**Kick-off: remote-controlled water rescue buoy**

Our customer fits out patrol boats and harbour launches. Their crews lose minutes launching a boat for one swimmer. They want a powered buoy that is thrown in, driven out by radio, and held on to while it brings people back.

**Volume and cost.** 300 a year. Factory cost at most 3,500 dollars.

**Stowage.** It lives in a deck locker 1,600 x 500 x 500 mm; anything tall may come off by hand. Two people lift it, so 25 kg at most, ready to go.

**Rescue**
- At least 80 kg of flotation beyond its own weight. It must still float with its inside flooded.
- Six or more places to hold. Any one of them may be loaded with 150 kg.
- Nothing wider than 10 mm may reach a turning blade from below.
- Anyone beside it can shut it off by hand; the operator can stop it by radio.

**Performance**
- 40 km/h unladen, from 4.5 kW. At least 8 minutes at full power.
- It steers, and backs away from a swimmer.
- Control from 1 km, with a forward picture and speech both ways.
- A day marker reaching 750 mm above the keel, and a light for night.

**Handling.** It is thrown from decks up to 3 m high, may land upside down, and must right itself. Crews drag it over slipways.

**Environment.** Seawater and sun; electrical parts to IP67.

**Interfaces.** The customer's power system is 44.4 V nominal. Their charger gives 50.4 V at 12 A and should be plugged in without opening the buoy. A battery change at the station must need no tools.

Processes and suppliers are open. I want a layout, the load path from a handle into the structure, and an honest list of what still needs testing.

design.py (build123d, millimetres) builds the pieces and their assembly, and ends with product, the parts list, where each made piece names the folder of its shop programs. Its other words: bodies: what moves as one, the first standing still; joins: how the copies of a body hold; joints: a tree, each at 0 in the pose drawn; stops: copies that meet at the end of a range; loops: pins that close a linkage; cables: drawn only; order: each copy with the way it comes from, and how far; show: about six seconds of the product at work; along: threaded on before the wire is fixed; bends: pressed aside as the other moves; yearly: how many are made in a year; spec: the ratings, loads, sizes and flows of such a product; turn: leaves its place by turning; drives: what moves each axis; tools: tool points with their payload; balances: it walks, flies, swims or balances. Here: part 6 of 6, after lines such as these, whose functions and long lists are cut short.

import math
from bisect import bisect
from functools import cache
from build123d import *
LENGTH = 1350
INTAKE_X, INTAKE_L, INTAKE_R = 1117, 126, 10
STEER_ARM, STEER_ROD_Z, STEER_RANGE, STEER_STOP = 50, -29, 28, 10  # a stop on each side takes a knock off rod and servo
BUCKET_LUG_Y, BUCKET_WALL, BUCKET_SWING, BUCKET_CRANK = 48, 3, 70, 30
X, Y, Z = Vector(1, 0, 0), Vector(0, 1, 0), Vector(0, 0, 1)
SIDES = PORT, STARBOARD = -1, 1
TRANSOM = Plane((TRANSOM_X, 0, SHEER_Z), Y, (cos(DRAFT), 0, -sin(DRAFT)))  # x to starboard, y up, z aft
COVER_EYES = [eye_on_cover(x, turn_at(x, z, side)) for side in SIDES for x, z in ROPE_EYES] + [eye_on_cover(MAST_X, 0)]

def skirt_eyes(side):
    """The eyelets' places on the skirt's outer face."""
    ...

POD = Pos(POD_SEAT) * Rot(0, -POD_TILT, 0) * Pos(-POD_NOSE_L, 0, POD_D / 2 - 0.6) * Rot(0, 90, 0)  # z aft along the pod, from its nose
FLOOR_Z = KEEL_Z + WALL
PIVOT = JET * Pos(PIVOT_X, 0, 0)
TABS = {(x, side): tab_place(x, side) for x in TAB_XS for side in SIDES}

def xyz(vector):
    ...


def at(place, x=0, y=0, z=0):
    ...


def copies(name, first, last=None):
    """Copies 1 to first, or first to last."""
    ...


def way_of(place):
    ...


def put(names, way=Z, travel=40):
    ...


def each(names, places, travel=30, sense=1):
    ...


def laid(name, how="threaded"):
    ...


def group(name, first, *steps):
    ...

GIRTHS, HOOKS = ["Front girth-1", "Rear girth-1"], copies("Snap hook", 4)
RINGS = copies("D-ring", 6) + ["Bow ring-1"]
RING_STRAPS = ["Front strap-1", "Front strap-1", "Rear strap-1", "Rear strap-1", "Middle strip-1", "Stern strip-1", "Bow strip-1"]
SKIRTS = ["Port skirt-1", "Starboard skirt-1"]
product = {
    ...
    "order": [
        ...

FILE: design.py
        group("cover", "Back panel-1", put("Stern panel-1", X, 30), laid("Zip-1"), laid("Rim band-1"), laid("Bow panel-1"), put("@pocket", -Z, 30), put("Hem-1", -Z, 20), put(SKIRTS[0], -Y, 30), put(SKIRTS[1], Y, 30),
              *each(copies("Eyelet", len(COVER_EYES)), COVER_EYES, 8), *each(copies("Skirt eyelet", 6), skirt_eyes(PORT) + skirt_eyes(STARBOARD), 8),
              *[put(f"@handle {k}", (Y * (-1) ** k + Z).normalized(), 40) for k in range(1, 9)],
              *[laid(name) for name in ("Front strap-1", "Rear strap-1", *GIRTHS, "Middle strip-1", "Stern strip-1", "Bow strip-1")],
              *[{"put": [name], "along": band_of} for name, band_of in zip(RINGS, RING_STRAPS)], *[{"put": [name], "along": GIRTHS[k // 2]} for k, name in enumerate(HOOKS)],
              *each(copies("Bungee tab", len(TABS)), TABS.values(), 15), put("Pod sleeve-1", Z, 40), put("Pod flap-1", Z, 40)),
        laid("@cover", "opened"),  # all sewn on the bench; the pocket is hooked over the bow, the limp hem is pulled over the rim, and the girths are hooked on through the zip
        laid("Drawstring-1", "tied"), put(copies("Stop magnet", 2), TRANSOM.z_dir, 25),
        put("Camera-1", -way_of(POD), 110), put("Strobe-1", -way_of(POD), 10), put("Plug-1", Z, 15), put("Antenna-1", Z, 60), put("Mast-1", Z, 30), put("Flag sleeve-1", Z, 140), put("Flag-1", Z, 200), put("Mast light-1", Z, 20),
    ],
    "show": [
        {"move": {"impeller": 1080}, "seconds": 1.2, "steady": True},
        {"move": {"impeller": 2160, "steering": STEER_RANGE}, "seconds": 1, "steady": True},
        {"move": {"impeller": 3600, "steering": -STEER_RANGE}, "seconds": 1.4, "steady": True},
        {"move": {"impeller": 4680, "steering": 0, "bucket": BUCKET_SWING}, "seconds": 1.2, "steady": True},
        {"move": {"impeller": 5760, "bucket": 0}, "seconds": 1.2, "steady": True},
    ],
    "spec": {
        "size": [LENGTH, None, None], "volts": 44.4, "watts": 4500, "ip": 67,
        "grams": 20000,
        "loads": [{"joint": "impeller", "newton_metres": 3.6}, {"joint": "steering", "newton_metres": 3.9}, {"joint": "bucket", "newton_metres": 2.6}],
        "flows": [{"of": "water", "bar": 1.6, "in": [INTAKE_X, 0, FLOOR_Z + 6], "out": xyz(at(PIVOT)), "bore": 4}],  # through the outlet's grille
    },
}
